We sell to university rehab labs and to the limb-fitting clinics they work with. Both keep asking for the same thing: an adult, medium-size right hand that the wearer drives with muscle signals, with an index fingertip that feels what it touches. Plan on 400 a year. It has to hold a handle, pinch with thumb and two fingers at 36 N, and hold a key against the side of the index finger at 26 N. It must keep its grip with no current flowing. Each digit should close within 1.25 s.

People will lean on it and knock it. It should take 500 N pressed down on the knuckles, 32 N forcing a finger open at its pad, 44 N sideways there, and 40 N on the thumb pad. If a digit is forced further than that, a clinic should be able to put it right on its own bench, and to take a finger off without opening the palm. From wrist face to longest fingertip I want 205 mm at most, the palm no wider than 95 mm, and 635 g including a stand that covers the wrist coupling on the bench.

It goes on the bought quick-release wrist we already stock: four M3 screws on a 22 mm circle, an 11 mm socket nose in the middle, and a plug 25 mm long. The wrist end has to run into a 50 mm forearm ring. The forearm carries the 7.4 V battery and two muscle sensors; the socket's contacts are good for 5 A. The fingertip signal goes to the lab's own meter. Use is indoors and dry, usually under a thin glove.

The designer's answer:

The grip figures and the overloads pull in different directions. Pinching at 36 N means 18 N on each of two fingers. Holding without current means a drive that locks. But a drive that locks can't give way when someone falls on the hand, so the give has to sit between the drive and the finger.

**Five screws in one palm**

I give each digit one motor. A second motor for each middle joint doesn't fit: a 12 mm motor with head and encoder is 41 mm long, and the longest first segment is 40 mm between joints. So two crossed links tie the fingertip to the palm, and the finger curls as its knuckle turns.

A lead screw pulls each finger. A 6-32 thread climbs at under 5 degrees, so it locks itself when greased bronze runs on steel. Putting motor and screw in line is the obvious layout. The screw with its thrust bearing reaches 72 mm below the knuckle, and the motor makes that 113 mm without a coupling. The little knuckle stands 85.5 mm above the wrist plate. Even if I spent all the spare length in the brief on the palm, it would have 106 mm. So the motor lies beside the screw, and a pair of 22-tooth gears joins them at the wrist end.

The motor gives 8.8 mN m at a 1.8 A limit. Through an 8:1 head (90%), gears and bush (94%) and screw (42%), that is 2π × 8.8 × 8 × 0.90 × 0.94 × 0.42 / 0.794, or about 198 N. The crank at the knuckle is 11.8 mm with the finger open, which gives 2.34 N m. The crossed links turn the tip faster than the knuckle there, so the middle finger's pad acts as if on a 122 mm lever: 19 N. The index comes out the same.

The thumb has a 16:1 head and 3.5 N m after friction. Its pad acts on 116 mm, so it pushes 30 N. That covers the key grip but not the pinch. In a pinch the thumb therefore closes first, its screw locks, and the two fingers squeeze against it.

For the thumb's sideways swing I considered a sixth motor. It would add a drive to a hand that is already too heavy, so the wearer swings the thumb by hand through 68 degrees. A sprung roller holds it in either of two notches.

**Where it gives way**

A rigid rod from screw to finger would carry every knock on a closing finger into the thread. I use a folding link instead, two halves of 10 mm each in hard-anodised 7075. Its fold stands 1.3 mm off the line of pull, so pulling holds it straight against a heel and pushing folds it. The link can't push the finger open, so a torsion spring at the middle joint does that. At the middle finger's knuckle it gives 25 N mm when open, against less than 10 N mm of the finger's own weight. With the finger closed it still gives 16 N mm against less than 7, so a finger that stops part-way doesn't sink and fold its link.

When a finger is forced open, the brass pin between plunger and link shears. Its two necks are 1.2 mm across: 2.26 mm² × 235 MPa = 530 N. That clears the 330 N which 32 N on the pad puts into the link, and stays under the 590 N that the screw's thrust bearing stands. Necks of 1.5 mm would hold to 830 N and spoil the bearing first. The thumb's necks are 2 mm and shear near 1,480 N. The necks are round-bottomed, because every full grip loads them.

**Knuckles that come off**

Each knuckle is a 9 mm wide post with two flanged bushes of phosphor bronze on a 3 mm axle. The largest ball bearings that the post takes are rated at about 300 N static, and 44 N sideways on a pad would put 490 N on each and mark the races. The axle is pressed into the finger's cheeks, as at the middle joint, so its screws don't clamp the bushes. The post stands in the chassis on a 6 mm spigot, drawn down by one cone-point screw. With the shear pin out, a key reaches that screw through the plunger's fork, so the finger leaves with the palm shut.

The knuckle axes are fanned from 4 degrees one way to 9.3 the other. The fingers spread when open and come together as they close.

**Carrying 500 N to the wrist**

A milled 7075 chassis holds the four posts. A palm frame in front of the drives and a spine behind them join it to the wrist plate. Both end under faces of the chassis, so leaning doesn't load their screws. The frame's two legs are 6 × 3 mm each; if they took all 500 N, that is 14 MPa. The index and little finger's drives lie outside the frame, so two arms of the spine back their feet. A load-bearing moulded palm would save pieces, but it would have to hold bearing and drive seats in line under load, and I don't trust plastic with that.

**Making 400 a year**

Chassis, frame, spine, posts and the thumb's bracket, frame and knuckle are milled, since this volume doesn't call for die-casting tools. The first finger segments are hollow and curved all over, so they are investment cast, in A356-T6 aluminium. In 316 stainless the four would weigh 87 g instead of 30 g. They are hard-anodised, because the folding link's steel pin turns in them under the full pull, and then reamed for their axles. Fingertips are moulded in glass-filled nylon, with silicone pads moulded through holes in a fin so that they can't peel off. The back cover and thumb shells are PC-ABS. The palm skin is chloroprene rubber, in three mouldings bonded into one.

Motors, bearings, dowels, screws and the wrist are bought. The stand is an ABS cup whose three catches snap into the groove of the wrist's ball cage.

**Fingertip, wiring and board**

The touch patch is a clear silicone bed on the index pad. It carries two gold-coated films 7 mm across, with 0.2 mm of domed ionic gel between them and a ridged silicone disc on top. Pressure flattens the domes and raises the capacitance. Its lead runs along the side of the fingertip, then behind the finger to the back cover and out to the meter.

Supply and muscle signals rise through the middle of the wrist plate to one board behind the drives. The board's hardware limits each motor to 1.8 A and all five to 4.6 A. After 3 s of unbroken current a timer cuts each motor to 0.45 A. Each motor has its own plugged lead, and the thumb's crosses both its axes in a slack loop.

**Putting it together**

Fingers and drives are built as units and fitted to the chassis. Then come the frame with the thumb bracket, the spine, wrist plate, coupling, board and palm skin. The thumb follows, then the back cover and switch pad. The wrist band goes on after them, because it traps the lips of skin and cover. The touch patch is bonded on at the end. For service, band and cover come off and the skin unbuttons and peels away.

**Against the brief**

The model that follows still lacks the milling I call for under mass and the flatter band screw I call for under forearm ring. Neither can wait until after its release.

- Length: met, 184 mm of 205 mm. Palm width: met, 83 mm of 95 mm.
- Forearm ring: the band meets it at 50 mm, but the head of its screw stands 0.3 mm proud and must give way to a 0.6 mm wafer head, as on the link screws. That head is 3.6 mm across, so the band's 3.3 mm hole must be opened to 3.7 mm. The wrist's four M3 screws on 22 mm and its 11 mm socket nose fit, and the cup covers the 25 mm plug.
- Mass: missed. The hand with its cup comes to about 666 g against 635 g, even with the first finger segments in aluminium. The 31 g still over must be milled out of chassis and wrist plate. That is two fifths of the 82 g they weigh, so how much they can lose and still carry the 500 N has to be worked out.
- Holding a handle: the fingers curl 90 degrees at the knuckle and about 72 at the middle joint; the grip is to be tested.
- Pinch: not shown yet. The sum gives 38 N with the fingers open, or 37 N with the rub of the knuckles' bushes; bent by about 30 degrees, as in a pinch, they have a longer crank. The margin is thin and rests on assumed efficiencies, so it is to be tested. Key grip: met by calculation, 30 N against 26 N.
- Closing: met by calculation, unloaded. A finger takes 22.6 mm at 23 mm/s, just under 1 s; the thumb takes 1.1 s, of the 1.25 s allowed.
- Grip without current: the thread locks by its angle; to be tested with worn grease.
- Supply: not shown yet. The motors' 4.6 A and the board's 0.06 A leave 0.34 A below the contacts' 5 A; the current limit's tolerance has to be worked out against that.
- 500 N on the knuckles: direct stress is low; leaning off centre is to be tested.
- 32 N on a finger: to be tested. The worst knuckle bush carries 286 N, which on 3 × 4.8 mm is 20 MPa.
- 44 N sideways: met by calculation. 44 × 75.5 / 6.8 puts about 490 N on each knuckle bush. On 3 × 4.8 mm that is 34 MPa, which bronze bears at rest. Each cheek of the finger takes 44 × 75.5 / 13.5, or 246 N. On the 3 × 1.5 mm of axle in it that is 55 MPa, and the casting yields above 150 MPa. The axle bends at about 390 MPa, so it is hardened. The bushes' wear is to be tested.
- 40 N on the thumb: its thrust bearing sees 40 × 116 / 12.4, or 374 N, of 590 N; the frame is to be tested.
- Repair after an overload: met in part. The pin is quick to change, and a finger's shears at 530 N, before the thrust bearing's 590 N. That margin is thin, so the shear force is to be tested. Each knuckle bush then carries about 460 N, or 32 MPa. The folding link's pin bears on about 2 × 2 mm of the cast segment at each side, which makes 66 MPa; the thin wall round it is to be tested under repeated full grips. The thumb's pin shears above what its thrust bearing stands. It bears 350 N in a pinch and can't be thinned as far, and a thrust bearing rated above 1,480 N doesn't fit beside the motor, so each spare thumb pin comes with a new thrust bearing. Whether a clinic can fit that on its own bench is to be tried. Sideways, no part of a finger is made to give first; which one does, and whether a clinic can change it, has to be worked out.
- Finger off with the palm shut: met, but the index finger's touch lead has to be peeled off the back cover first.
- Touch signal: to be tested.
- Muscle control: both signals reach the board, but its control software isn't in the model yet.
- Thin glove: not shown. Beyond the finger's weight, its spring has only about 15 N mm when open and 9 N mm when closed to open it against the glove. The glove's pull has to be measured, and the spring made stronger if that is more.

Still open are about 1.7 mm of play at the thumb pad, which the buyer has yet to judge, and a finger spring with little fatigue margin: its life has to be worked out before release, and the spring changed if it falls short. The drives have no shaft seals, as use is indoors and dry. The shear pins' fatigue life is still to be tested: a full grip puts 198 / 2.26, or 88 MPa, on the fingers' necks.

design.py (build123d, millimetres) builds the pieces and their assembly, and ends with product, the parts list, where each made piece names the folder of its shop programs. Part 1 of 3:

FILE: design.py
"""Myoelectric right hand with five lead-screw drives and a tactile index fingertip, standing in its wrist cup."""
import math
from functools import cache

from build123d import *


LEAD_IN = 0.3                          # chamfer at the mouths of seats and forks and on the ends of shafts

# ---- Wrist: z up from the floor, the palm faces -y
WRIST_D = 50
HAND_BASE, PALM_BASE = 29, 34          # underside and top of the wrist plate
BAND_BORE, LIP_D, LIP_HEIGHT = 48.2, 45.2, 1.5
BEAD, LIP_SQUEEZE = 0.85, 0.25         # the band presses the gaiter's lip on the plate's neck, with its bead in a groove
BAND_SCREW_Z, BAND_SCREW_TURN = 31.2, 7
COAX_D = 11
PLUG_D, PLUG_LENGTH, PLUG_SCREW_R = 44.4, 25, 11   # quick-release wrist
CUP_HEIGHT, CUP_BELT, CUP_RIB_TOP, CUP_FLOOR, CUP_RIBS = 28.3, 16, 13.5, 2.5, 16
CAGE_R, GROOVE_Z, CATCHES, CATCH_W, CATCH_BARB = 20, 12, 3, 9, 0.5      # the cup's catches in the ball cage's groove
FRAME_FEET = [(-6, -9.5), (14, -9.5)]
SPINE_FEET = [(-6, 13), (6, 13)]

# ---- Fingers: knuckle centre, splay, convergence, first segment, end segment
FINGERS = {"index": ((29.5, 7, 127), 4, -0.5, "short", "long"),
           "middle": ((9, 9, 129), 1, 4, "long", "long"),
           "ring": ((-11.8, 9, 128), -3.5, 9, "medium", "medium"),
           "little": ((-33, 5, 119.5), -9.3, 15, "short", "short")}
# In a finger's frame x is the knuckle axis, y points to the back of the hand, z to the tip. Pairs are (y, z).
FIRST = {"long": (40, 22, 28.5), "medium": (36, 20.5, 26), "short": (32.5, 17.5, 23)}   # length; bridge from, to
END = {"long": (8.5, 24.5), "medium": (10, 21.5), "short": (10.5, 15)}                  # pad root, crease
FIRST_LEAN, TIP_LENGTH, MIDDLE_BEND, TIP_BEND = 3, 19.5, 10, 32
LINK_ANCHOR, LINK_LUG = (5, 5), (-7, 4.5)          # cross link pins, from the knuckle and from the middle joint
LINK_T, LINK_GAP, LINK_W, LINK_EYE = 1.2, 6.6, 2.6, 2
CROSS_PIN, SLOT_END = (-11, 11.5), (-8.4, 18)      # the slot leans back, so that the pull seats the pin even with the finger closed
FORK_GAP, FORK_DEPTH, TUNNEL_W, FINGER_W = 11, 8.2, 10, 17
PIN_D, AXLE_D, AXLE_PLAY, AXLE_LENGTH, PRESS = 2, 3, 0.01, 15.6, 0.02
TRUSS_D, TRUSS_H, TRUSS_SEAT = 4.5, 1.2, 5         # the domed heads of the pivot screws, JIS B 1111 M2, and their counterbores
# Bore of a pivot, and width over its screws' seats. The axle is pressed in and the heads seat on its ends, 0.15 clear of the cheeks
PIVOT = (AXLE_D - PRESS, AXLE_LENGTH - 0.3)
LINK_PIN_D, LINK_HEAD_D, LINK_HEAD, LINK_SLOT, SPACER_D = 2.4, 3.6, 0.6, (1, 0.35), 3.2
LINK_GRIP, LINK_PIN_SHORT, LINK_THREAD, LINK_THREAD_DEPTH = LINK_GAP + 2 * LINK_T, 0.2, 1.6, 5.5
SHEAR_PIN_D, SHEAR_PIN_LENGTH, FINGER_NECK, THUMB_NECK, NECK_R = 2.5, 6.4, 1.2, 2, 0.5
POST_W, POST_R, POST_SEAT, POST_HEEL, POST_BORE = 9, 4.8, -5, 6.9, 5
# Two flanged bushes. The limit of 32 N on a pad puts 286 N on each, and that of 44 N sideways 490 N:
# too much for the largest ball bearings that the post takes, with a static rating of 300 N
FINGER_BUSH_LENGTH, FINGER_BUSH_FLANGE, FINGER_BUSH_FLANGE_D = 4.8, 1.3, 7
KNUCKLE_GAP = POST_W + 2 * FINGER_BUSH_FLANGE + 0.1      # the fork is milled to run on the flanges
SPIGOT_D, SPIGOT_PLAY, SPIGOT_Y, SPIGOT_LENGTH, POST_DOWEL = 6, 0.02, 3, 8.5, 9.2
POST_SCREW_Z, DIMPLE_DEPTH, DIMPLE_RISE = -10.3, 1.6, 0.2      # the spigot's dimple lies above the screw's axis, so the cone draws the post down
FOLD_LENGTH, FOLD_W, FOLD_FORK, FOLD_TONGUE, FOLD_R, FOLD_PIN, FOLD_HEEL = 10, 3.5, 5, 2.1, 2.1, 1.5, 2.7
NECK_AT = FOLD_W / 2 + 0.05                        # the root of a shear pin's neck lies in the gap between link and plunger
FOLD_SET, FOLD_EYE = 1.3, 2.6                      # the fold stands further off the line of pull than its pins' friction circles, so a push always folds it
SPRING_WIRE, SPRING_R, SPRING_PITCH, SPRING_COILS, SPRING_LEG, SPRING_LEAN = 0.7, 3.1, 0.73, 7, 8.5, 18.1
# Music wire: 19.4 N mm with the finger open, 41 N mm with it closed. At the middle finger's knuckle that is 25.2 and 15.6 N mm,
# against less than 10 and 7 of the finger's weight
SPRING_PRELOAD, SPRING_ROOM, SPRING_SLEEVE = 65, 6.1, (5, AXLE_D + 0.1, 5.9)      # degrees; width; outside, bore and length
NAIL_ROOT, NAIL_DEPTH = 8.5, 0.4                   # the step of a nail, from the crease
FIN_W, FIN_HOLE = 2.4, 1.5                         # each pad is moulded through holes in a fin
SPRING_PLACE = Rot(SPRING_LEAN, 0, 0) * Pos(SPRING_COILS * SPRING_PITCH / 2, 0, 0)      # the end of the coil whose leg enters the end segment

# ---- Drive, in the finger's frame: motor and screw side by side, gears toward the wrist
SCREW_Y, MOTOR_Y = -12.5, -1.5
SHELF, DRIVE_TOP, HEAD_UNDER, FOOT_TOP, FOOT_UNDER = -14, -22, -24.5, -66.5, -68.5
DRIVE_W, DRIVE_FRONT, DRIVE_BACK, DRIVE_R, MOTOR_BAY, FOOT_BACK = 12, -18.5, 8.5, 5, -7.6, 5
DRIVE_SCREWS, FOOT_CORNER = [(-2.2, 6.3), (2.2, 6.3)], [(4.5, 6), (6.5, 2), (6.5, 6)]      # the foot's rear corners are cut off to pass the spine's rib
PLUNGER_D, PLUNGER_PIN, PLUNGER_TOP, PLUNGER_LENGTH, STROKE = 8, -8.5, -5.5, 33, 22.6
PLUNGER_BORE, PLUNGER_SLOT, PLUNGER_RIDGE, PLUNGER_ROOF = 3.65, -3.2, 0.8, 30      # the bore is narrower than the slot, so both cheeks are whole
NUT_D, NUT_PITCH, NUT_LENGTH, NUT_FLANGE, NUT_FLANGE_D, THUMB_NUT_D = 6, 0.5, 7, 1, 8.5, 7.8      # M6 x 0.5 in the plunger
NUT_FLATS, NUT_RELIEF_D, NUT_RELIEF_TOP, NUT_CORE_DEPTH = 7, 5.3, NUT_FLANGE + 2 * NUT_PITCH, NUT_LENGTH + 2 * NUT_PITCH
STOP_BORE, NUT_STOP, LINK_ROOM, LINK_ROOM_Y = 8.7, -38.1, (9, 4), SCREW_Y - 0.4      # the guide's mouth is widened for the link's shoulders
STOP_CONE = STOP_BORE / 2 / math.tan(math.radians(59))      # the drill's point leads the plunger into its guide
PLUNGER_WAY, PLUNGER_WAY_Y = 10, SCREW_Y - 0.85    # the hole in the chassis, in which the link swings forward
SCREW_D, SCREW_PITCH, SCREW_TOP, THREAD_END, SCREW_RELIEF = 3.5, 25.4 / 32, -34.3, -60.7, 2.4      # 6-32 UNC
THRUST_D, THRUST_H, THRUST_WASHER = 8, 3.5, 1      # F3-8M thrust ball bearing, 590 N static and 990 N dynamic
COLLAR_D, COLLAR_T, COLLAR_UNDER, END_PLAY = 5.8, 0.8, FOOT_TOP + THRUST_H, 0.05
BUSH_SEAT, BUSH_FLANGE, BUSH_BORE, THUMB_BUSH_SEAT = 10, 1, 3.03, 5
MOTOR_D, MOTOR_BODY, ENCODER, FINGER_HEAD, THUMB_HEAD = 12, 28, 4, 9, 13
PILOT_D, PILOT_H, SHAFT_D, SHAFT_FLAT, LEAD_R = 4.5, 0.8, 3, 1, 7.6
LEAD_Z, FINGER_OUTLET, THUMB_OUTLET, CAP_T = 37.5, -50, -36, 1
GUARD_T, GUARD_FLAT, GUARD_NOSE, GUARD_SIDE = 0.4, 6.05, 3.2, (-15.2, 0.5)
MOTOR_SCREWS, CAP_SCREWS = [(-4, MOTOR_Y), (4, MOTOR_Y)], [(-4.3, -6.5), (4.3, -6.5)]
MODULE, TEETH, GEAR_W, GEAR_LENGTH, HUB_D, BACKLASH, GEAR_BORE, SET_SCREW_Z = 0.5, 22, 2, 5.5, 6.5, 0.06, 3.02, 2
GEAR_TOP = FOOT_UNDER - THRUST_H
GEAR_UNDER = GEAR_TOP - GEAR_LENGTH
JOURNAL_END, SCREW_TAIL, FLAT_END = GEAR_UNDER + 1.1, GEAR_UNDER - 2.2, GEAR_TOP - GEAR_W

# ---- Palm skin: z, x from, x to, y from, y to, fullness in front and behind, y of the widest line
PALM = [(PALM_BASE, -25, 25, -25, 25, 2, 2, 0), (39, -26.5, 26.5, -24, 25, 2.2, 2.1, 0.5), (50, -32, 34, -21, 25, 2.8, 2.8, 3),
        (58, -33.6, 36.5, -19.5, 25, 3.1, 3.6, 4), (78, -36.8, 38.8, -17.5, 25, 3.8, 3.8, 4), (98, -41.2, 40, -16.2, 23.8, 4.4, 3.5, 4),
        (111, -42.5, 40.5, -15.4, 20.5, 4.5, 3.5, 4), (119, -43, 40.5, -15.2, 17.5, 4.5, 3.5, 4)]
WALL, SEAM_Y, RIM_Z, RIM_TILT = 1.6, 6, 111, 4.5
TUCK_W, TUCK_T, TUCK_SPAN = 4, 1.2, (62, 92)      # the gaiter's flaps under the cover's edges
TONGUE_SPAN, TONGUE_SQUEEZE = (-7, -0.5), 0.15     # from the rim; the cover pinches the gaiter's upper corners on the chassis
GAITER_STUDS, STUD_HOLE, STUD_SQUEEZE = [(-14.5, 108.4), (10, 110)], (2.5, 3), 0.3      # in chassis and palm frame
GAITER_EDGE = [(-44, 100.8), (5, 113.3), (42, 113)]
PALM_BANDS, BAND_SAG, BAND_DEPTH = (107, 100.2, 93.4), 8.5, 0.5
PALM_CREASES = [[(-11.5, 83.5), (-21.5, 64), (-22, 46)], [(-4, 84.5), (-15, 64), (-15, 42)], [(7, 85.5), (-6.5, 72), (-11, 53)]]
CREASE_W, SIDE_SEAM = 3.4, [(-35, 85), (-33.5, 74), (-31.5, 63)]
PALM_DIMPLE, DIMPLE_D = (-11.3, 88), 3.2
SWITCH_AT, SWITCH_TILT, SWITCH_W, SWITCH_H, KEY_D = (0, 23.4, 89), 3.5, 20, 30, 12.5
COVER_SCREWS = (78, 100)               # under the switch pad

# ---- Knuckle chassis: plan outlines (x, y, radius), and the span in x of each finger's seat, little finger first
WALL_Y, WALL_SET_BACK, WALL_BLEND, CHASSIS_EDGE = -0.5, 2.6, 2, 1
WALL_BAY = [(21.5, WALL_Y, 3), (16.5, WALL_SET_BACK, 3), (-18.5, WALL_SET_BACK, 3), (-23.5, WALL_Y, 3)]      # the wall sweeps back behind the middle plungers
CHASSIS_UPPER = [(-42.3, WALL_Y, 2), (-42.3, 9, 8), (-37, 15.5, 10), (-20, 19.3, 60), (18, 19.3, 60), (35, 16, 10), (40.3, 9, 8), (40.3, WALL_Y, 2), *WALL_BAY]
CHASSIS_LOWER = [(-39.8, -4, 8), (-39.8, 8.5, 8), (-35.2, 14.4, 8), (-20, 17.6, 30), (-8.1, 17.6, 1), (-6.6, 15, 2.1), (3.3, 15, 2.1), (4.8, 17.6, 1),
                 (18, 17.6, 30), (32.6, 15, 8), (37.4, 8, 8), (37.4, -4, 8), (33, -11, 5), (26, -13, 10), (-18, -13, 10), (-23, -13.7, 10), (-32.6, -13.4, 5)]
TOP_SPANS = [(-46, -22.5), (-18.5, -2.5), (0.5, 16), (19.8, 44)]
SHELF_SPANS = [(-46, -20.5), (-15.5, -0.5), (2.5, 17.5), (22, 44)]
UNDER_SPANS = [(-46, -20.6), (-19.4, -1.5), (1.2, 17.5), (20, 44)]
POCKETS, POCKET_Y, POCKET_SIZE = [(18.2, 8), (-21.8, 4.5)], 9.4, (9.6, 11)      # x, and floor above the rim

# ---- Palm frame, spine and board
FRAME_FRONT, FRAME_BACK, FRAME_SCREWS = -13, -10, [(1, 109), (19.5, 109)]
FRAME_SIDES, FRAME_TOP = (-10, 22.8), 112.3      # its head lies in a pocket of the chassis and bears on the pocket's roof
SPINE_FRONT, SPINE_BACK, SPINE_RIB, SPINE_HEAD = 15, 17, (3.5, 2.5), (-5.2, 2)
SPINE_SCREW, SPINE_DOWEL = (-3.1, 108.4), (0.1, 108.8)
# The spine's two arms back the feet of the index and little finger's drives, which lie outside the palm frame
SPINE_FOOT_Y, YOKE_FRONT, YOKE_TOP, YOKE_TIP, YOKE_PLAY = 9.5, 11.3, 53, 15.5, 0.1
YOKE = [(9.5, 39), (9.5, 42, 3.1), (19, 50.5, 4), (23.5, 57.5, 2), (23.5, 62, 1), (YOKE_TIP, 62, 1), (YOKE_TIP, YOKE_TOP, 3.1),
        (-12.5, YOKE_TOP, 3.1), (-YOKE_TIP, 55.5), (-22.5, 55.5, 1), (-22.5, 51, 1), (-9.5, 42, 3.1), (-9.5, 39)]
BOARD_Y, BOARD_T, BOARD_SCREWS = 17.6, 1, [(0, 60), (0, 83.2)]
BOARD = [(21, 49, 2), (24, 55, 2), (24, 72, 2), (4.5, 72, 1), (4.5, 94, 1)]      # one half
MOTOR_SOCKETS, MOTOR_SOCKET_Z, THUMB_SOCKET, WRIST_SOCKET = (18.2, 6.4, -5.4, -17.2), 66.6, (10, 53.5), (-9, 53.5)
REED_AT = (6.3, FRAME_FRONT - 1.2, 50)
FINGER_LEADS = [(34, (27, 16.5, 84)), (32, (11, 18, 85)), (31, (-8.5, 17.5, 85)), (25, (-21, 15, 81))]      # free length, and the way there
# Net, wire and rated amps of each way of the JST SH sockets. A way bears 1 A, so the supply takes five, and each terminal of a motor two: A and C, B and D
MOTOR_WAYS = [("ENC{}A", "AWG32 PTFE yellow", 0.001), ("+3V3", "AWG32 PTFE orange", 0.01),
              *(("M{}" + leg, "AWG30 PTFE " + ("red" if leg in "AC" else "black"), 0.38) for leg in "ABDC"),
              ("GND", "AWG32 PTFE brown", 0.01), ("ENC{}B", "AWG32 PTFE green", 0.001)]
WRIST_WAYS = [*[("VIN", "AWG28 PTFE red", 0.92)] * 5, *[("GND", "AWG28 PTFE black", 0.92)] * 5,
              ("EMG1", "AWG32 PTFE white", 0.001), ("EMG2", "AWG32 PTFE blue", 0.001)]

# ---- Thumb. Its frame has the origin on the end joint, x along that joint, y to the pad, z to the tip.
THUMB_JOINT, THUMB_RISE, THUMB_FLEX, THUMB_SWING = (79.5, -29, 98.5), 33, 60, 68
THUMB_PIVOT, THUMB_ANCHOR, THUMB_CRANK = (10.6, -70), (5.7, -67.2), (5.3, 2.8)
THUMB_HEEL, THUMB_DRIVE, THUMB_STROKE, PUSH_LENGTH, GUIDE_END = (-13.5, -0.5), (-1, 11), 12.9, 12, -17
STOP_COLLAR_D, STOP_COLLAR_UNDER = 9.6, GUIDE_END + PUSH_LENGTH - THUMB_HEEL[1]      # on the thumb's plunger, from its pin
THUMB_GAP, THUMB_FRAME_W, THUMB_W, BARREL_R, THUMB_AXLE_D, THUMB_AXLE_LENGTH = 12.4, 15.4, 21, 5.6, 4, 17.25
THUMB_BOSS_D, THUMB_NAIL = 9, [(-14, 14), (-4.5, 17, 2), (0.2, 23.5, 4), (-3, 36), (-14, 36)]
THUMB_PIN_D, THUMB_PIN_LENGTH, THUMB_PLAY, BUSH_WALL, BUSH_LENGTH = 3, 10, 0.015, 1, 3      # the play of all joints makes 1.7 mm at the pad
PIVOT_HEAD_D, PIVOT_HEAD, CRANK_SLOT = 4.8, 0.6, 1
SWING_AXIS, SWING_LUG, SWING_LUG_R, SWING_STOP, SWING_ARM, SWING_SHAFT = (16, -20.7), (48, 57), 4.5, 5.5, 3.5, 16
THUMB = [(-68, -12, 12, -22.2, 9.5, 2.2, 2.4), (-52, -11.8, 11.8, -21.8, 8.8, 2.2, 2.4), (-38, -11.2, 11.2, -21.2, 8.4, 2.2, 2.6),
         (-28, -10.8, 10.8, -20.4, 8.3, 2.2, 3), (-15, -10.3, 10.3, -19.8, 8.3, 2.1, 3.4), (-2, -9.8, 9.8, -18, 7.8, 2.4, 4)]
THUMB_WALL, THUMB_LINK_W, THUMB_LINK_T, THUMB_LINK_EYE, TIP_PIN, TIP_PIN_HOLE, TIE_EYE = 1.2, 2.8, 4, 2.6, (-1.4, 14.6), 1.55, (2.5, -61)
THUMB_LINK_BAR, THUMB_LINK_END, THUMB_LINK_BLEND = 5, 10, 2      # the link's thickness between its thinned ends, their length from each eye, and their run-out
SCALLOP_AT, SCALLOP_DEPTH, SCALLOP_R = 8, 0.3, 25      # in the link's edge where it passes the motor's gear, from its anchor
THUMB_LINK_ROOF = 7.3                  # over the link the shells are hollowed this far toward the pad
CHEEK_EDGE = 3                         # the frame's cheeks reach this far toward the pad behind the end joint
SHELL_PEGS, SHELL_SCREW, SLEEVE_STUD, STUD_D, TAB_T = [(-4, -17), (-4, -30)], (-10.4, -43.5), (-5, -43.5), 3, 1.4
BRACKET_FRONT, BRACKET_BACK = (THUMB_JOINT[1] + side * (THUMB_GAP / 2 - 0.1) for side in (-1, 1))
# Detent: a spring holds a roller with 101 N in one of two notches of a hardened cam, against the 0.33 N m of the thumb's own grip. The 38 degree flanks
# let go at 0.53 N m before friction, 0.7 in their PTFE grease and 1.6 when dry. Distances are from the swing axis
CAM_R, CAM_T, CAM_BORE, NOTCH_EDGE, ROLLER_D, ROLLER_LENGTH, ROLLER_SEAT = 6, 4, 4.1, 1, 3, 8, 6.7
DETENT_OD, DETENT_WIRE, DETENT_FREE, DETENT_SPRING, DETENT_SCREWS, DETENT_PLATE_T = 8.4, 1.4, 11.2, 9, [(-2.7, 6), (2.7, 6)], 1.5
DETENT_FRONT = SWING_AXIS[1] - ROLLER_SEAT - ROLLER_D / 2 - DETENT_SPRING
SLEEVE_EDGE = [(14, -28.5), (6, -31, 10), (-6, -40, 9), (-20, -37, 10), (-26, -37)]
WEB_SEAM, SEAM_W, SEAM_DEPTH = [(10, -34), (3.5, -43.8), (15, -58.8), (18, -59.8), (19.5, -57), (18.5, -53)], 0.5, 0.2      # the mould's line round the web of the thumb
THUMB_TIP = [(-7, -10, 10, -19, 14, 3, 3), (1, -10, 10, -17, 11, 3, 3), (7, -9.8, 9.8, -14, 7.8, 3, 3), (17, -9.2, 9.2, -7.6, 8.8, 2.8, 2.9),
             (26, -8.6, 8.6, -3.6, 8, 2.8, 3.2)]      # the end is broad enough for index and middle finger side by side
THUMB_PAD = [(16, 5), (5.6, 7.5), (6.4, 14.5, 1), (1.2, 22, 5), (-2.5, 36), (16, 36)]
THUMB_FIN, THUMB_FIN_HOLES = [(-2, 14), (6.1, 14), (5.6, 26, 3), (3.8, 29.4, 1.5), (-2, 29.6)], [(3.6, 21), (2.6, 24), (2.2, 27)]
THUMB_WINDOW = [(4, 7, 0.6), (4.9, 13, 1), (0.4, 18.3, 0.6), (-0.4, 10.5, 4)]
# Bellows: its z runs out of the palm, its y upward
BELLOWS_AT, BELLOWS_TURN = (25, -29, 60), -30
BELLOWS_WALL, HEM_W, HEM_T, CUFF_T = 1.4, 2.5, 1, 1      # the flanks of the folds are 0.9 thick
BELLOWS = [(-39, -6, 4, -20, -8, 2.2, 2.2), (-31, -13, 12, -23.5, 5, 2.4, 2.2), (-21, -18, 18, -24, 19.5, 2.9, 2.2), (-11, -20, 22, -24, 26, 3.1, 2.2),
           (-4, -17.6, 22.5, -22.2, 25, 2.9, 2.2), (-1, -18, 23, -23.6, 25.5, 2.6, 2.2), (2.6, -15, 21, -21.2, 22.5, 2.4, 2.2),
           (5.2, -15.4, 22.5, -22.4, 24, 2.4, 2.2), (9, -13.2, 20.7, -20.4, 22, 2.35, 2.2), (11, -13, 21, -20.5, 22.8, 2.35, 2.2),
           (14, 0, 13, -8, 16, 2.2, 2.2)]

# ---- Fingertip sensor, in the frame of the index end segment
SENSOR_AT, SENSOR_TILT, SENSOR_D, PATCH_D = (-19.1, 35.7), 29, 8, 13
PATCH_T, FILM_D, FILM_T, GEL_T, RIDGES = 0.6, 7, 0.1, 0.2, 5
STACK_T, TAIL_Y, TAIL_W = 2 * FILM_T + GEL_T, 0.15, 1.25
DOME_D, DOME_H, DOME_PITCH = 0.4, 0.06, 1

UP = (Align.CENTER, Align.CENTER, Align.MIN)
DOWN = (Align.CENTER, Align.CENTER, Align.MAX)
KNUCKLES = {name: Pos(at) * Rot(0, splay, 0) * Rot(0, 0, turn) for name, (at, splay, turn, _, _) in FINGERS.items()}
THUMB_PLACE = Pos(THUMB_JOINT) * Rot(0, 90 - THUMB_RISE, 0) * Rot(0, 0, 90)
BELLOWS_PLACE = Pos(BELLOWS_AT) * Rot(0, 0, BELLOWS_TURN) * Plane.YZ.location
RIM = Pos(0, 0, RIM_Z) * Rot(0, -RIM_TILT, 0)
SWITCH = Pos(SWITCH_AT) * Rot(SWITCH_TILT - 90, 0, 0)
SENSOR = Pos(0, *SENSOR_AT) * Rot(90 + SENSOR_TILT, 0, 0)
BAND_SCREW = Rot(0, 0, BAND_SCREW_TURN) * Pos(0, 0.05 - BAND_BORE / 2, BAND_SCREW_Z) * Rot(90, 0, 0)
ALONG_X, TO_FRONT, TO_BACK, FLIP = Rot(0, 90, 0), Rot(90, 0, 0), Rot(-90, 0, 0), Rot(180, 0, 0)
DETENT_Z = sum(SWING_LUG) / 2
POST_SCREW = Pos(0, SPIGOT_Y - SPIGOT_D / 2, POST_SCREW_Z) * TO_FRONT      # where it meets the spigot
POST_DIMPLE = Pos(0, 0, DIMPLE_RISE) * POST_SCREW
STUD_PLACES = [Pos(x, FRAME_FRONT, z) * TO_FRONT for x, z in GAITER_STUDS]


# ---------------------------------------------------------------- shapes shared by many pieces
def point(place, *at):
    return (place * Pos(*at)).position


def heading(place, *way):
    return point(place, *way) - place.position


def outline(corners):
    """A flat face through corners (u, v) or (u, v, radius)."""
    spots, runs = [Vector(*c[:2]) for c in corners], []
    for k, corner in enumerate(corners):
        here = spots[k]
        back, on = (spots[k - 1] - here).normalized(), (spots[(k + 1) % len(spots)] - here).normalized()
        radius, half = corner[2] if len(corner) > 2 else 0, math.radians(back.get_angle(on)) / 2
        leg, crown = radius / math.tan(half), radius / math.sin(half) - radius
        runs.append([here + back * leg, here + (back + on).normalized() * crown, here + on * leg] if radius else [here])
    edges = []
    for before, run in zip(runs[-1:] + runs, runs):
        edges += [Edge.make_line(before[-1], run[0])] + ([Edge.make_three_point_arc(*run)] if len(run) > 1 else [])
    face = Face(Wire(edges))
    return face if face.normal_at().Z > 0 else -face


def mirrored(half):
    return half + [(-corner[0], *corner[1:]) for corner in half[::-1]]


def side_prism(corners, width=60):
    """An outline in (y, z), equally wide to both sides of x = 0."""
    return Solid.extrude(Plane.YZ.offset(-width / 2) * outline(corners), (width, 0, 0))


def front_prism(corners, front=-60, back=60):
    """An outline in (x, z) between two values of y."""
    return Solid.extrude(Plane.XZ.offset(-front) * outline(corners), (0, back - front, 0))


def turned(corners):
    """An outline in (radius, z), turned about z."""
    return Solid.revolve(Plane.XZ * outline(corners), 360, Axis.Z)


def cross_rod(at, d, length=60):
    """A round along x through (y, z)."""
    return Solid.make_cylinder(d / 2, length, Plane((-length / 2, *at), z_dir=(1, 0, 0)))


def rod(d, z0, z1, at=(0, 0)):
    return Solid.make_cylinder(d / 2, z1 - z0, Plane((*at, z0)))


def mouth(d):
    """The lead-in of a hole in the face z = 0, open above."""
    return turned([(0, 0), (d / 2 + LEAD_IN, 0), (d / 2 - 0.1, -LEAD_IN - 0.1), (0, -LEAD_IN - 0.1)])


def drilled(d, depth):
    """A hole in the face z = 0 with its lead-in and the drill's point."""
    return turned([(0, 0), (d / 2 + LEAD_IN, 0), (d / 2, -LEAD_IN), (d / 2, -depth), (0, -depth - 0.3 * d)])


def cross_bore(at, d, width):
    """A hole along x through a piece of that width, with a lead-in at each end."""
    return cross_rod(at, d).fuse(*(side * mouth(d) for side in both_sides(at, width)))


def pin_seat(at, d, width, length):
    """Takes a pin from -x and stops it in the middle of the piece; a smaller hole goes on through for the punch."""
    entry = both_sides(at, width)[0]
    return cross_rod(at, round(d - 1, 1), width).fuse(entry * rod(d, -(width + length) / 2, 0), entry * mouth(d))


def fin(corners, way):
    """An outline in (y, z) as a thin wall that is drafted along y, in that sense."""
    return side_prism(corners) & Solid.extrude(outline(mirrored([(FIN_W / 2 + 0.3, -20 * way), (FIN_W / 2 - 0.3, 20 * way)])), (0, 0, 60))


def ring(z, x0, x1, y0, y1, front, back, widest):
    """One section of a skin: fullness 2 is an ellipse, 5 nearly square."""
    spots = []
    for k in range(28):
        c, s = math.cos(turn := (k + 3.5) * math.tau / 28), math.sin(turn)
        full, depth = (back, y1 - widest) if s > 0 else (front, widest - y0)
        reach = (abs(c) ** full + abs(s) ** full) ** (-1 / full)
        spots.append(Vector((x0 + x1) / 2 + (x1 - x0) / 2 * reach * c, widest + depth * reach * s, z))
    return Wire([Edge.make_spline(spots, periodic=True, parameters=list(range(29)))])


def skin(rows, wall=0, dome=None, count=20):
    """A smooth solid through rows. With wall: the room inside it. dome = (z, y) closes the nearer end in a round tip there."""
    rows = [(*r[:7], r[7] if len(r) > 7 else (r[3] + r[4]) / 2) for r in rows]
    if wall:
        near = [(rows[max(k - 1, 0)], rows[min(k + 1, len(rows) - 1)]) for k in range(len(rows))]
        rows = [(r[0], *(r[i] + (wall if i % 2 else -wall) * math.hypot(1, (b[i] - a[i]) / (b[0] - a[0])) for i in range(1, 5)), *r[5:]) for r, (a, b) in zip(rows, near)]
        rows[0], rows[-1] = (rows[0][0] - 0.3, *rows[0][1:]), (rows[-1][0] + 0.3 * (wall > 0), *rows[-1][1:])
    if dome:
        way = 1 if dome[0] > rows[-1][0] else -1
        z, x0, x1, y0, y1, front, back, widest = rows[::way][-1]
        for angle in (20, 40, 55, 70, 83):
            size, rise = math.cos(math.radians(angle)), math.sin(math.radians(angle))
            y = widest + (dome[1] - widest) * rise
            cap = (z + (dome[0] - way * wall - z) * rise, x0 * size, x1 * size, y + (y0 - widest) * size, y + (y1 - widest) * size, front, back, y)
            rows = rows + [cap] if way > 0 else [cap] + rows
    steps = [math.hypot(b[0] - a[0], max(abs(v - u) for u, v in zip(a[1:5], b[1:5]))) for a, b in zip(rows, rows[1:])]
    rates = [[(v - u) / h for u, v in zip(a, b)] for a, b, h in zip(rows, rows[1:], steps)]
    slopes = [rates[0], *([2 * p * q / (p + q) if p * q > 0 else 0 for p, q in zip(a, b)] for a, b in zip(rates, rates[1:])), rates[-1]]
    sections = []
    for i in range(count):
        s, k = i * sum(steps) / (count - 1), 0
        while k < len(steps) - 1 and s > steps[k]:
            s, k = s - steps[k], k + 1
        t, h = s / steps[k], steps[k]
        sections.append(ring(*((1 + 2 * t) * (1 - t) ** 2 * a + t * (1 - t) ** 2 * h * p + t * t * (3 - 2 * t) * b + t * t * (t - 1) * h * q
                               for a, b, p, q in zip(rows[k], rows[k + 1], slopes[k], slopes[k + 1]))))
    return Solid.make_loft(sections)


def countersink(d):
    """The seat of an ISO 10642 head whose top is z = 0, open above."""
    return turned([(0, 1), (1.12 * d + 1, 1), (0, -1.12 * d)])


def both_sides(at, width):
    """Two places on a cross axis through (y, z), each with its z pointing outward."""
    return [Pos(side * width / 2, *at) * Rot(0, side * 90, 0) for side in (-1, 1)]


# ---------------------------------------------------------------- fingers
def middle_joint(size):
    return (-FIRST_LEAN, FIRST[size][0])


def pivots(size):
    return [((0, 0), *PIVOT), (middle_joint(size), *PIVOT)]


@cache
def first_segment_form(size):
    """The outside of a first segment with its drive slots."""
    length, low, high = FIRST[size]
    rows = [(-6, -8.7, 8.7, -14, 13, 3, 3), (2, -8.7, 8.7, -15, 13, 2.8, 3), (10, -8.1, 8.1, -17, 10, 2.3, 3.2), (low - 3, -7.3, 7.3, -15, 8.2, 3.3, 3.6),
            (low + 1.5, -6.9, 6.9, -12.5, 7.3, 4.5, 3.6), (high, -7.2, 7.2, -12.5, 6, 4.2, 3.6), (length - 4, -8.1, 8.1, -12.5, 4.7, 3, 3.6),
            (length, -8.4, 8.4, -11.5, 4.7, 3, 3.4), (length + 6, -7.8, 7.8, -11, 4.7, 3, 3)]
    with BuildPart() as form:
        with BuildSketch(Plane.YZ):
            add(outline([(0, -4.4), (4.6, POST_SEAT - 0.1, 1.2), (4.6, 1, 3), (2, 6.2, 3), (9.5, 17.5), (9.5, length - 4), (1.2, length - 4, 1), (1.2, length),
                         (-7.2, length), (-7.2, high + 1.2, 3), (-13.3, high - 1), (-13.3, 8.8, 2.4), (-4.4, 8.5, 1.5), (-4.4, 0)]))
            Circle(4.5)
            with Locations(middle_joint(size)):
                Circle(4.3)
            SlotCenterPoint((Vector(CROSS_PIN) + Vector(SLOT_END)) / 2, SLOT_END, PIN_D + 0.2, mode=Mode.SUBTRACT)
        extrude(amount=12, both=True)
        add(skin(rows), mode=Mode.INTERSECT)
    return form.part


@cache
def first_segment_rooms(size, fork=KNUCKLE_GAP):
    """The hollows that open toward the knuckle and toward the tip."""
    length, low, high = FIRST[size]
    with BuildPart() as lower:
        for z, back in ((-15, 5.8), (low + 1, 5.8), (length - 7.5, 2.9), (length - 4, 2.9)):
            with BuildSketch(Plane.XY.offset(z)):
                add(outline([(-TUNNEL_W / 2, -10.6, 1.4), (TUNNEL_W / 2, -10.6, 1.4), (TUNNEL_W / 2, back, 2), (-TUNNEL_W / 2, back, 2)]))
        loft(ruled=True)
        add(front_prism([(-4.2, -15), (4.2, -15), (4.2, low, 1.5), (-4.2, low, 1.5)], -20, 0))
        add(front_prism(mirrored([(TUNNEL_W / 2, -15), (TUNNEL_W / 2, low - 0.5, 0.9), (2.8, low - 0.5, 0.9), (2.8, 12, 1)]), 0, 15))
        add(side_prism([(-20, -15), (15, -15), (15, FORK_DEPTH), (-20, FORK_DEPTH)], fork))
    with BuildPart() as upper:
        add(side_prism([(-20, high + 0.4), (-2, high + 0.4), (-2, length - 4), (15, length - 4), (15, length + 15), (-20, length + 15)], FORK_GAP))
        add(lower.part, mode=Mode.SUBTRACT)
    return lower.part, upper.part


@cache
def make_first_segment(size):
    form, rooms = first_segment_form(size), first_segment_rooms(size)
    with BuildPart() as segment:
        add(form)
        add(rooms, mode=Mode.SUBTRACT)
        for joint, bore, width in pivots(size):
            add(cross_bore(joint, bore, width), mode=Mode.SUBTRACT)
            with Locations(both_sides(joint, width)):
                Cylinder(TRUSS_SEAT / 2, 2, align=UP, mode=Mode.SUBTRACT)
    return segment.part


@cache
def finger_skin(size, wall=0):
    """An end segment with its pad; the origin is the middle joint."""
    crease = END[size][1]
    spine = lambda z: -1 - min(z, crease) * math.tan(math.radians(MIDDLE_BEND)) - max(z - crease, 0) * math.tan(math.radians(TIP_BEND))
    sections = [(-5, 6.2, 8.5, 5.5), (5, 6.5, 7.5, 6.6), (crease * 0.7, 6.8, 7, 6.6), (crease, 6.3, 6.3, 6.4), (crease + 4, 6, 7.1, 6.9),
                (crease + 10, 5.9, 6.8, 6.5), (crease + 14.5, 5.7, 6.3, 5.8)]      # z, half width, depth to the palm and to the back
    rows = [(z, -half, half, spine(z) - front, spine(z) + back, 3, 2.6) for z, half, front, back in sections]
    return skin(rows, wall, dome=(crease + TIP_LENGTH, spine(crease + TIP_LENGTH)), count=30)


@cache
def fingertip_form(size):
    root, crease = END[size]
    crease_y = -7.3 - crease * math.tan(math.radians(MIDDLE_BEND))
    nail = side_prism([(*pad_seat(size, NAIL_ROOT - 1, 3.2), 1.5), pad_seat(size, NAIL_ROOT + 2, 10), pad_seat(size, 24, 10), pad_seat(size, 24, 2.2)]) - finger_skin(size, NAIL_DEPTH)
    with BuildPart() as form:
        add(side_prism([(10, 4.8), (-3.2, 4.8), (-4.2, 7), (-7.6, 7), (-7.6, root), (crease_y - 0.2, min(root + 7, crease - 2)), (crease_y - 0.2, crease - 1.2),
                        (crease_y + 0.9, crease, 0.4), (-30, crease + 11), (-30, 60), (10, 60)]))
        add(side_prism([(-3.3, 0), (3.3, 0), (5.8, 4), (5.8, 8), (-3.3, 8)], FORK_GAP - 0.4))
        add(finger_skin(size), mode=Mode.INTERSECT)
        add(nail, mode=Mode.SUBTRACT)
        add(cross_rod((0, 0), 7.2, FORK_GAP - 0.4))
        add(side_prism([(-2, 3), (-4.3, 1), (-9.9, 2.2, 2.6), (-9.9, 6.3, 2), (-7.2, 7.6), (-2, 7.6)], LINK_GAP - 0.4))
    return form.part


def pad_seat(size, run, deep=0):
    """A place (y, z) by the seat of the pad's upper cushion: run beyond the crease, deep toward the back."""
    crease = END[size][1]
    return (-0.8 - crease * math.tan(math.radians(MIDDLE_BEND)) + deep - run * math.tan(math.radians(TIP_BEND + 2)), crease + run)


def fin_holes(size):
    return [(-5.25, END[size][0] + 5.4), *(pad_seat(size, run, -1.3) for run in (4, 7.3, 10.6))]


@cache
def pad_room(size):
    """What the pad takes of a fingertip: the palm side and a tongue, round the fin that locks it on."""
    (root, crease), y = END[size], pad_seat(size, 0)[0]
    with BuildPart() as room:
        add(side_prism([(-35, root), (-3.2, root, 1), (y, crease, 8), pad_seat(size, 24), (-35, crease + 24)]))
        add(side_prism([(-6, root + 0.4), (-0.6, root + 1.6), (y + 2.8, crease + 0.6), pad_seat(size, 13, 3), pad_seat(size, 13.4, -2), (y - 1, crease)], 6.4))
        add(fin([(8, root + 2.8), (-6.9, root + 3, 0.5), (y - 3.3, crease - 0.6), (*pad_seat(size, 12.6, -3.7), 1.5), pad_seat(size, 14.4, 0.3), (8, crease + 15)], -1), mode=Mode.SUBTRACT)
    return room.part


def spring_room():
    return side_prism([(-4.5, -15), (12, -15), (12, 2.5), (3.4, 2.5), (3.25, 6), (-2.4, 6), (-3, 2.4), (-4.2, 1)], SPRING_ROOM)


@cache
def make_end_segment(size):
    form = fingertip_form(size)
    with BuildPart() as segment:
        add(form)
        add([pad_room(size), spring_room(), *(cross_rod(at, FIN_HOLE) for at in fin_holes(size))], mode=Mode.SUBTRACT)
        add([cross_bore((0, 0), AXLE_D + 0.05, FORK_GAP - 0.4), cross_rod(LINK_LUG, SPACER_D + 0.05)], mode=Mode.SUBTRACT)
        add(SPRING_PLACE * rod(0.9, 0, SPRING_LEG + 0.5, (0, SPRING_R)), mode=Mode.SUBTRACT)      # the spring's leg
    return segment.part


@cache
def make_finger_pad(size):
    form = fingertip_form(size)
    with BuildPart() as pad:
        add([pad_room(size), *(cross_rod(at, FIN_HOLE, 2 * FIN_W) for at in fin_holes(size))])
        add(form, mode=Mode.INTERSECT)
    return pad.part


def link_lug(size):
    return (LINK_LUG[0] - FIRST_LEAN, LINK_LUG[1] + FIRST[size][0])


@cache
def make_cross_link(size):
    """Flat in (y, z) of the finger: arched over the knuckle boss and under the middle joint."""
    ends = [LINK_ANCHOR, link_lug(size)]
    with BuildLine() as spine:
        FilletPolyline(ends[0], (7.4, 11), (-8.4, FIRST[size][0] - 1.5), ends[1], radius=8)
    with BuildPart() as link:
        with BuildSketch():
            SlotArc(spine.wire(), LINK_W)
            with Locations(ends):
                Circle(LINK_EYE)
                Circle(LINK_PIN_D / 2, mode=Mode.SUBTRACT)
        extrude(amount=LINK_T)
    return link.part


@cache
def make_link_pin():
    """A headed pin with a tapped end. Its screw clamps both cross links on their spacer, and comes out again for a new fingertip or spring."""
    r, head, seat, end, core = (LINK_PIN_D - PRESS) / 2, LINK_HEAD_D / 2, -LINK_GRIP / 2, LINK_GRIP / 2 - LINK_PIN_SHORT, LINK_THREAD / 2
    with BuildPart() as pin:
        add(turned([(0, seat - LINK_HEAD), (head - 0.3, seat - LINK_HEAD), (head, seat - 0.3), (head, seat), (r, seat), (r, end - 0.1), (r - 0.1, end),
                    (core, end), (core, end - LINK_THREAD_DEPTH), (0, end - LINK_THREAD_DEPTH)]))
        with Locations((0, 0, seat - LINK_HEAD)):
            Box(2 * LINK_HEAD_D, *LINK_SLOT, align=UP, mode=Mode.SUBTRACT)
    return pin.part


@cache
def make_bush(d, bore, length):
    """A plain sleeve whose end at z = length goes in first."""
    with BuildPart() as bush:
        add(turned([(bore / 2, 0), (d / 2, 0), (d / 2, length - LEAD_IN), (d / 2 - LEAD_IN / 2, length), (bore / 2, length)]))
    return bush.part


def make_link_spacer():
    """Keeps the cross links apart, and is the journal on which they turn"""
    return make_bush(SPACER_D, LINK_PIN_D, LINK_GAP)


@cache
def make_finger_bush():
    """Pressed into a knuckle's post; the flange stands on z = 0 and guides the finger's cheek."""
    bore, r, flange, end = (AXLE_D + AXLE_PLAY) / 2, (POST_BORE + PRESS) / 2, FINGER_BUSH_FLANGE_D / 2, FINGER_BUSH_FLANGE - FINGER_BUSH_LENGTH
    with BuildPart() as bush:
        add(turned([(bore, end), (r - LEAD_IN / 2, end), (r, end + LEAD_IN), (r, 0), (flange, 0), (flange, FINGER_BUSH_FLANGE), (bore, FINGER_BUSH_FLANGE)]))
    return bush.part


def make_spring_sleeve():
    """The arbor that keeps a finger's spring centred on its axle"""
    return make_bush(*SPRING_SLEEVE)


@cache
def make_shear_pin(neck):
    """Joins plunger and link, with a round-bottomed neck at each face of the link. The necks bear the drive's stall force at every full grip,
    and shear when the digit is forced open, before its links and frame give. A finger's shear at 530 N, before its thrust bearing is marked"""
    r, end = (SHEAR_PIN_D + PRESS) / 2, SHEAR_PIN_LENGTH / 2
    half = [(0, end), (r - 0.1, end), (r, end - 0.2)]
    with BuildPart() as pin:
        with BuildSketch(Plane.XZ):
            add(outline(half + [(radius, -z) for radius, z in half[::-1]]))
            with Locations([(neck / 2 + 2 * NECK_R, side * NECK_AT) for side in (-1, 1)]):
                SlotOverall(4 * NECK_R, 2 * NECK_R, mode=Mode.SUBTRACT)
        revolve(axis=Axis.Z)
    return pin.part

@cache
def make_axle(d, length, thread):
    """Tapped from both ends for the pivot screws."""
    r = d / 2
    with BuildPart() as axle:
        add(turned([(thread / 2, 0), (r - 0.15, 0), (r, 0.3), (r, length - 0.3), (r - 0.15, length), (thread / 2, length)]))
    return axle.part


@cache
def make_finger_spring():
    """Coils about z; one leg enters the end segment, the other presses on the back of the first."""
    with BuildPart() as spring:
        with BuildLine() as wire:
            coil = Helix(SPRING_PITCH, SPRING_COILS * SPRING_PITCH, SPRING_R)
            leg = Line(coil @ 0 - Vector(0, SPRING_LEG), coil @ 0)
            Line(coil @ 1, coil @ 1 + Vector(0, SPRING_LEG))
        with BuildSketch(Plane(leg @ 0, z_dir=leg % 0)):
            Circle(SPRING_WIRE / 2)
        sweep(path=wire.wire())
    return spring.part


@cache
def make_knuckle_post(holes=True):
    """Its spigot is held by one screw, which a key reaches through the plunger's fork once the shear pin is out: the finger comes off with the palm shut.
    All four posts are separate, as a mill can't reach seats between integral ones"""
    back = POST_HEEL + POST_W / 2
    with BuildPart() as post:
        add(side_prism([(-POST_R, POST_SEAT), (back + 1, POST_SEAT), (back + 1, 2.8), (4, 2.8, 2.1), (2, POST_R, 4.5), (-POST_R, POST_R, POST_R)], POST_W))
        add(side_prism([(-2, 0), (back + 1, 0), (back + 1, 9.2), (4.2, 9.2, 3), (-2, 3.6)], LINK_GAP - 0.3))
        add(side_prism([(back + 2.6, -6), (8.4, 9.2, 3), (0, 9.2), (0, 12), (20, 12)]), mode=Mode.SUBTRACT)
        with BuildSketch(Plane.XY.offset(POST_SEAT)):
            add(outline([(-POST_W / 2, -6), (POST_W / 2, -6), (POST_W / 2, back, 4.4), (-POST_W / 2, back, 4.4)]))
        extrude(amount=20, mode=Mode.INTERSECT)
        add(rod(SPIGOT_D - SPIGOT_PLAY, POST_SEAT - SPIGOT_LENGTH, POST_SEAT, (0, SPIGOT_Y)))
        chamfer(post.edges().sort_by(Axis.Z)[0], LEAD_IN)
        if holes:
            add([cross_bore((0, 0), POST_BORE, POST_W), cross_bore(LINK_ANCHOR, SPACER_D + 0.05, LINK_GAP - 0.3)], mode=Mode.SUBTRACT)
            add(POST_DIMPLE * turned([(0, 0), (DIMPLE_DEPTH, 0), (0, -DIMPLE_DEPTH)]), mode=Mode.SUBTRACT)
            add([rod(2, POST_SEAT, POST_SEAT + 3.5, (0, POST_DOWEL)), Pos(0, POST_DOWEL, POST_SEAT) * FLIP * mouth(2)], mode=Mode.SUBTRACT)
    return post.part


@cache
def make_upper_link(holes=True):
    """The forked half of a folding link; the origin is the fold. Both its pins are pressed in."""
    top = FOLD_LENGTH + FOLD_EYE
    with BuildPart() as link:
        add(side_prism([(-FOLD_R, -FOLD_R, 2.05), (FOLD_R, -FOLD_R, 2.05), (FOLD_R, FOLD_HEEL + 0.5, 3), (FOLD_SET + 2.4, top, 1.8),
                        (FOLD_SET - 2, top, 1.8), (-FOLD_R, FOLD_HEEL)]))
        half = [(FOLD_TONGUE / 2 + 0.1, FOLD_HEEL), (FOLD_TONGUE / 2 + 0.1, -3), (FOLD_FORK / 2, -3), (FOLD_FORK / 2, 4.2, 1), (FOLD_W / 2, 5.2, 1.1), (FOLD_W / 2, 14)]
        add(front_prism(mirrored(half)), mode=Mode.INTERSECT)
        if holes:
            for at, d, width in (((0, 0), FOLD_PIN - PRESS / 2, FOLD_FORK), ((FOLD_SET, FOLD_LENGTH), PIN_D - PRESS / 2, FOLD_W)):
                add([cross_rod(at, d), both_sides(at, width)[0] * mouth(d)], mode=Mode.SUBTRACT)
    return link.part


@cache
def make_lower_link(holes=True):
    """Only the corner of its heel meets the root of the fork, so the link folds toward the palm side and nothing rubs as it does.
    The eye at the fold is stronger than the shear pin."""
    heel, end, neck = FOLD_HEEL - 0.02, -FOLD_LENGTH - FOLD_EYE, -FOLD_HEEL
    with BuildPart() as link:
        add(side_prism([(-FOLD_R, heel), (0.8 - FOLD_R, heel), (FOLD_R, 1.45, FOLD_R), (FOLD_R, neck - 0.5, 3), (FOLD_SET + FOLD_EYE, -9),
                        (FOLD_SET + FOLD_EYE, end, 2.55), (FOLD_SET - FOLD_EYE, end, 2.55), (-FOLD_R, neck)]))
        half = [(FOLD_TONGUE / 2, 3), (FOLD_TONGUE / 2, neck), (FOLD_FORK / 2, neck), (FOLD_FORK / 2, -4.6, 1), (FOLD_W / 2, -5.8, 1.1), (FOLD_W / 2, -14)]
        add(front_prism(mirrored(half)), mode=Mode.INTERSECT)
        if holes:
            eye, d = (FOLD_SET, -FOLD_LENGTH), SHEAR_PIN_D + 0.05
            add([cross_rod((0, 0), FOLD_PIN + 0.03), cross_rod(eye, d), both_sides(eye, FOLD_W)[0] * mouth(d)], mode=Mode.SUBTRACT)
    return link.part


# ---------------------------------------------------------------- drive
@cache
def make_plunger():
    """Tapped for the nut of the lead screw; the origin is its pin."""
    top, r, bore, core = PLUNGER_TOP - PLUNGER_PIN, PLUNGER_D / 2 - 0.03, PLUNGER_BORE / 2, (NUT_D - NUT_PITCH) / 2
    end, eaves = top - PLUNGER_LENGTH, top - (5 - PLUNGER_RIDGE) * math.tan(math.radians(PLUNGER_ROOF))
    with BuildPart() as plunger:
        add(turned([(bore, top), (r - 0.5, top), (r, top - 0.5), (r, end), (NUT_D / 2, end), (NUT_D / 2, end + NUT_LENGTH), (core, end + NUT_LENGTH),
                    (core, end + NUT_CORE_DEPTH), (bore, end + NUT_CORE_DEPTH)]))
        add(side_prism(mirrored([(5, end), (5, eaves), (PLUNGER_RIDGE, top)])), mode=Mode.INTERSECT)
        with Locations((0, 0, PLUNGER_SLOT)):
            Box(FOLD_W + 0.2, 10, 10, align=UP, mode=Mode.SUBTRACT)
        add(pin_seat((0, 0), SHEAR_PIN_D, PLUNGER_D, SHEAR_PIN_LENGTH), mode=Mode.SUBTRACT)
    return plunger.part


@cache
def make_thumb_plunger():
    """With the thumb open its collar lands on the mouth of the guide: the drive homes there, and the tip stays clear of the shells."""
    plain = make_plunger()
    with BuildPart() as plunger:
        add(plain)
        with BuildSketch(Plane.XY.offset(STOP_COLLAR_UNDER)):
            Circle(STOP_COLLAR_D / 2)
            Circle(NUT_D / 2, mode=Mode.SUBTRACT)
        extrude(amount=PLUNGER_SLOT - STOP_COLLAR_UNDER)
    return plunger.part


@cache
def make_drive_nut(flange_d):
    """Greased bronze, screwed into the plunger by its flats, to 0.6 N m with thread locker. In a finger's drive its flange meets a step in the guide
    just past the end of the stroke: the drive homes there and can't run off the screw. The thumb's passes through the guide"""
    r, flange, relief = NUT_D / 2, flange_d / 2, NUT_RELIEF_D / 2
    with BuildPart() as nut:
        add(turned([(SCREW_D / 2, 0), (flange, 0), (flange, NUT_FLANGE), (relief, NUT_FLANGE), (relief, NUT_RELIEF_TOP), (r, NUT_RELIEF_TOP),
                    (r, NUT_LENGTH - 0.3), (r - 0.3, NUT_LENGTH), (SCREW_D / 2, NUT_LENGTH)]))
        Box(NUT_FLATS, 2 * flange_d, NUT_LENGTH, align=UP, mode=Mode.INTERSECT)
    return nut.part


@cache
def make_lead_screw():
    """Bush and thrust bearing lie between its collar and its gear; the nut on the tail takes the pull and sets the end play."""
    r, relief, collar, journal, tail = SCREW_D / 2, SCREW_RELIEF / 2, COLLAR_D / 2, SHAFT_D / 2, SCREW_TAIL
    with BuildPart() as screw:
        add(turned([(0, SCREW_TOP), (r - 0.25, SCREW_TOP), (r, SCREW_TOP - 0.4), (r, THREAD_END), (relief, THREAD_END), (relief, COLLAR_UNDER + COLLAR_T),
                    (collar, COLLAR_UNDER + COLLAR_T), (collar, COLLAR_UNDER), (journal, COLLAR_UNDER), (journal, JOURNAL_END), (0.75, JOURNAL_END),
                    (0.75, GEAR_UNDER + 0.1), (1, GEAR_UNDER + 0.1), (1, tail + 0.3), (0.7, tail), (0, tail)]))
        add(side_prism([(SHAFT_FLAT, GEAR_UNDER + 0.5), (3, GEAR_UNDER + 0.5), (3, FLAT_END), (SHAFT_FLAT, FLAT_END)]), mode=Mode.SUBTRACT)
    return screw.part


# Steps (diameter, z) of the lead screws' bushes. A finger's screw is pulled: its thrust bearing lies under the bush and presses it into the housing.
# The thumb's is pushed: its bearing stands on the floor of the guide, and the bush comes in from below.
SCREW_BUSH = [(BUSH_SEAT - 0.1, FOOT_UNDER), (BUSH_SEAT - 0.1, FOOT_UNDER + BUSH_FLANGE), (STOP_BORE - 0.03, FOOT_UNDER + BUSH_FLANGE),
              (STOP_BORE - 0.03, FOOT_TOP), (COLLAR_D, FOOT_TOP + 1), (COLLAR_D, COLLAR_UNDER - END_PLAY)]
THUMB_SCREW_BUSH = [(HUB_D, GEAR_TOP + END_PLAY), (HUB_D, FOOT_UNDER), (THUMB_BUSH_SEAT + PRESS, FOOT_UNDER), (THUMB_BUSH_SEAT + PRESS, FOOT_TOP - 0.4),
                    (THUMB_BUSH_SEAT - LEAD_IN, FOOT_TOP - 0.1)]


@cache
def make_screw_bush(thumb):
    steps, bore = THUMB_SCREW_BUSH if thumb else SCREW_BUSH, BUSH_BORE / 2
    with BuildPart() as bush:
        add(turned([(bore, steps[0][1]), *((d / 2, z) for d, z in steps), (bore, steps[-1][1])]))
    return bush.part


SET_SCREW = Pos(0, 0, SET_SCREW_Z) * TO_BACK


@cache
def make_gear():
    """A set screw in its hub bears on the shaft's flat; slackened, the gear comes off and bares the motor's screws."""
    pitch = MODULE * TEETH / 2
    base, tip, root = pitch * math.cos(math.radians(20)), pitch + MODULE, pitch - 1.25 * MODULE
    involute = lambda r: math.tan(a := math.acos(min(base / r, 1))) - a
    flank = lambda r, side: Vector(r, 0).rotate(Axis.Z, side * math.degrees((math.pi * MODULE / 2 - BACKLASH) / (2 * pitch) + involute(pitch) - involute(r)))
    with BuildSketch() as tooth:
        with BuildLine():
            for side in (-1, 1):
                Line(flank(root - 0.3, side), flank(base, side))
                ThreePointArc(flank(base, side), flank(pitch, side), flank(tip, side))
            for r in (root - 0.3, tip):
                Line(flank(r, -1), flank(r, 1))
        make_face()
    with BuildPart() as gear:
        with BuildSketch(Plane.XY.offset(GEAR_LENGTH - GEAR_W)):
            Circle(root)
            with PolarLocations(0, TEETH):
                add(tooth.sketch)
        extrude(amount=GEAR_W)
        Cylinder(HUB_D / 2, GEAR_LENGTH, align=UP)
        add([rod(GEAR_BORE, 0, GEAR_LENGTH), Pos(0, 0, GEAR_LENGTH) * mouth(GEAR_BORE), SET_SCREW * rod(2, 0, HUB_D)], mode=Mode.SUBTRACT)
    return gear.part


def motor_seat():
    """In a drive's foot: the screw holes, and a keyhole whose slot passes the motor's shaft and whose eye centres its pilot, which sets the gears' mesh."""
    slot = outline(mirrored([(SHAFT_D / 2 + 0.1, MOTOR_Y), (SHAFT_D / 2 + 0.1, 20)]))
    return [rod(PILOT_D, FOOT_UNDER, FOOT_TOP, (0, MOTOR_Y)), Solid.extrude(Pos(0, 0, FOOT_UNDER) * slot, (0, 0, FOOT_TOP - FOOT_UNDER)),
            *(rod(1.8, FOOT_UNDER, FOOT_TOP, at) for at in MOTOR_SCREWS), *(rod(1.6, FOOT_UNDER, FOOT_TOP + 1, at) for at in CAP_SCREWS)]


@cache
def make_drive_housing():
    with BuildPart() as housing:
        with BuildSketch(Plane.XY.offset(FOOT_UNDER)):
            with Locations((0, (DRIVE_FRONT + DRIVE_BACK) / 2)):
                RectangleRounded(DRIVE_W, DRIVE_BACK - DRIVE_FRONT, DRIVE_R)
        extrude(amount=DRIVE_TOP - FOOT_UNDER)
        add(side_prism([(MOTOR_BAY, FOOT_TOP), (FOOT_BACK, FOOT_TOP), (FOOT_BACK, -80), (20, -80), (20, HEAD_UNDER), (MOTOR_BAY, HEAD_UNDER)]), mode=Mode.SUBTRACT)
        with BuildSketch(Plane.XY.offset(FOOT_UNDER)):
            add(outline(FOOT_CORNER))
            mirror(about=Plane.YZ)
        extrude(amount=FOOT_TOP - FOOT_UNDER, mode=Mode.SUBTRACT)
        add(motor_seat(), mode=Mode.SUBTRACT)
        with Locations((0, SCREW_Y, FOOT_UNDER)):      # plunger guide, way for the nut's flange, seat of the bush
            way = turned([(0, 0), (STOP_BORE / 2, 0), (STOP_BORE / 2, NUT_STOP - FOOT_UNDER), (0, NUT_STOP - FOOT_UNDER + STOP_CONE)])
            add([rod(PLUNGER_D, 0, -FOOT_UNDER), way, rod(BUSH_SEAT, 0, BUSH_FLANGE), FLIP * mouth(BUSH_SEAT)], mode=Mode.SUBTRACT)
        add([Pos(0, MOTOR_Y, DRIVE_TOP) * mouth(2), rod(LINK_ROOM[0], DRIVE_TOP - LINK_ROOM[1], DRIVE_TOP, (0, LINK_ROOM_Y))], mode=Mode.SUBTRACT)
        add([rod(2.2, HEAD_UNDER, DRIVE_TOP, at) for at in DRIVE_SCREWS] + [rod(2, HEAD_UNDER, DRIVE_TOP, (0, MOTOR_Y))], mode=Mode.SUBTRACT)
    return housing.part


def cap_holes():
    spots = [((0, SCREW_Y), THRUST_D + 0.3), ((0, MOTOR_Y), SHAFT_D + 1), *((at, 1.7) for at in MOTOR_SCREWS + CAP_SCREWS)]
    return [rod(d, 0, CAP_T, at) for at, d in spots]


@cache
def make_bearing_cap():
    half = DRIVE_W / 2
    with BuildPart() as cap:
        with BuildSketch():
            add(outline([(-half, DRIVE_FRONT, DRIVE_R), (half, DRIVE_FRONT, DRIVE_R), (half, 3, 3.5), (-half, 3, 3.5)]))
        extrude(amount=CAP_T)
        add(cap_holes(), mode=Mode.SUBTRACT)
    return cap.part


GUARD_BASE = mirrored([(GUARD_NOSE, SCREW_Y - GUARD_FLAT), (GUARD_FLAT, GUARD_SIDE[0]), (GUARD_FLAT, GUARD_SIDE[1]), (3.5, 2.5)])


def guard_height(sides):
    """Past the gears' teeth, and short of their set screws. A finger's guard lies on the cap."""
    return THRUST_H + GEAR_W + 0.1 - CAP_T * sides


def guard_flanges(sides):
    """Where each flange leaves the base, with y pointing outward, and its width."""
    nose = [(Pos(0, SCREW_Y - GUARD_FLAT) * Rot(0, 0, 180), 2 * GUARD_NOSE)]
    return nose + [(Pos(side * GUARD_FLAT, sum(GUARD_SIDE) / 2) * Rot(0, 0, -side * 90), GUARD_SIDE[1] - GUARD_SIDE[0]) for side in (-1, 1) if sides]


@cache
def make_gear_guard(sides):
    """Keeps the rubber skin off the gears where a hand can press it in; on the thumb the frame's fork covers the sides"""
    t = GUARD_T
    with BuildSketch(Plane.YZ) as section:
        with Locations((0, 2 * t)):
            Circle(2 * t)
            Circle(t, mode=Mode.SUBTRACT)
            Rectangle(2, 2, align=(Align.MIN, Align.MAX), mode=Mode.INTERSECT)
        with Locations((t, 2 * t)):
            Rectangle(t, guard_height(sides) - 2 * t, align=Align.MIN)
    with BuildPart() as guard:
        extrude(outline(GUARD_BASE), amount=t)
        for place, width in guard_flanges(sides):
            add(place * Solid.extrude(Pos(-width / 2, 0, 0) * section.sketch.face(), (width, 0, 0)))
        add(cap_holes(), mode=Mode.SUBTRACT)
    return guard.part
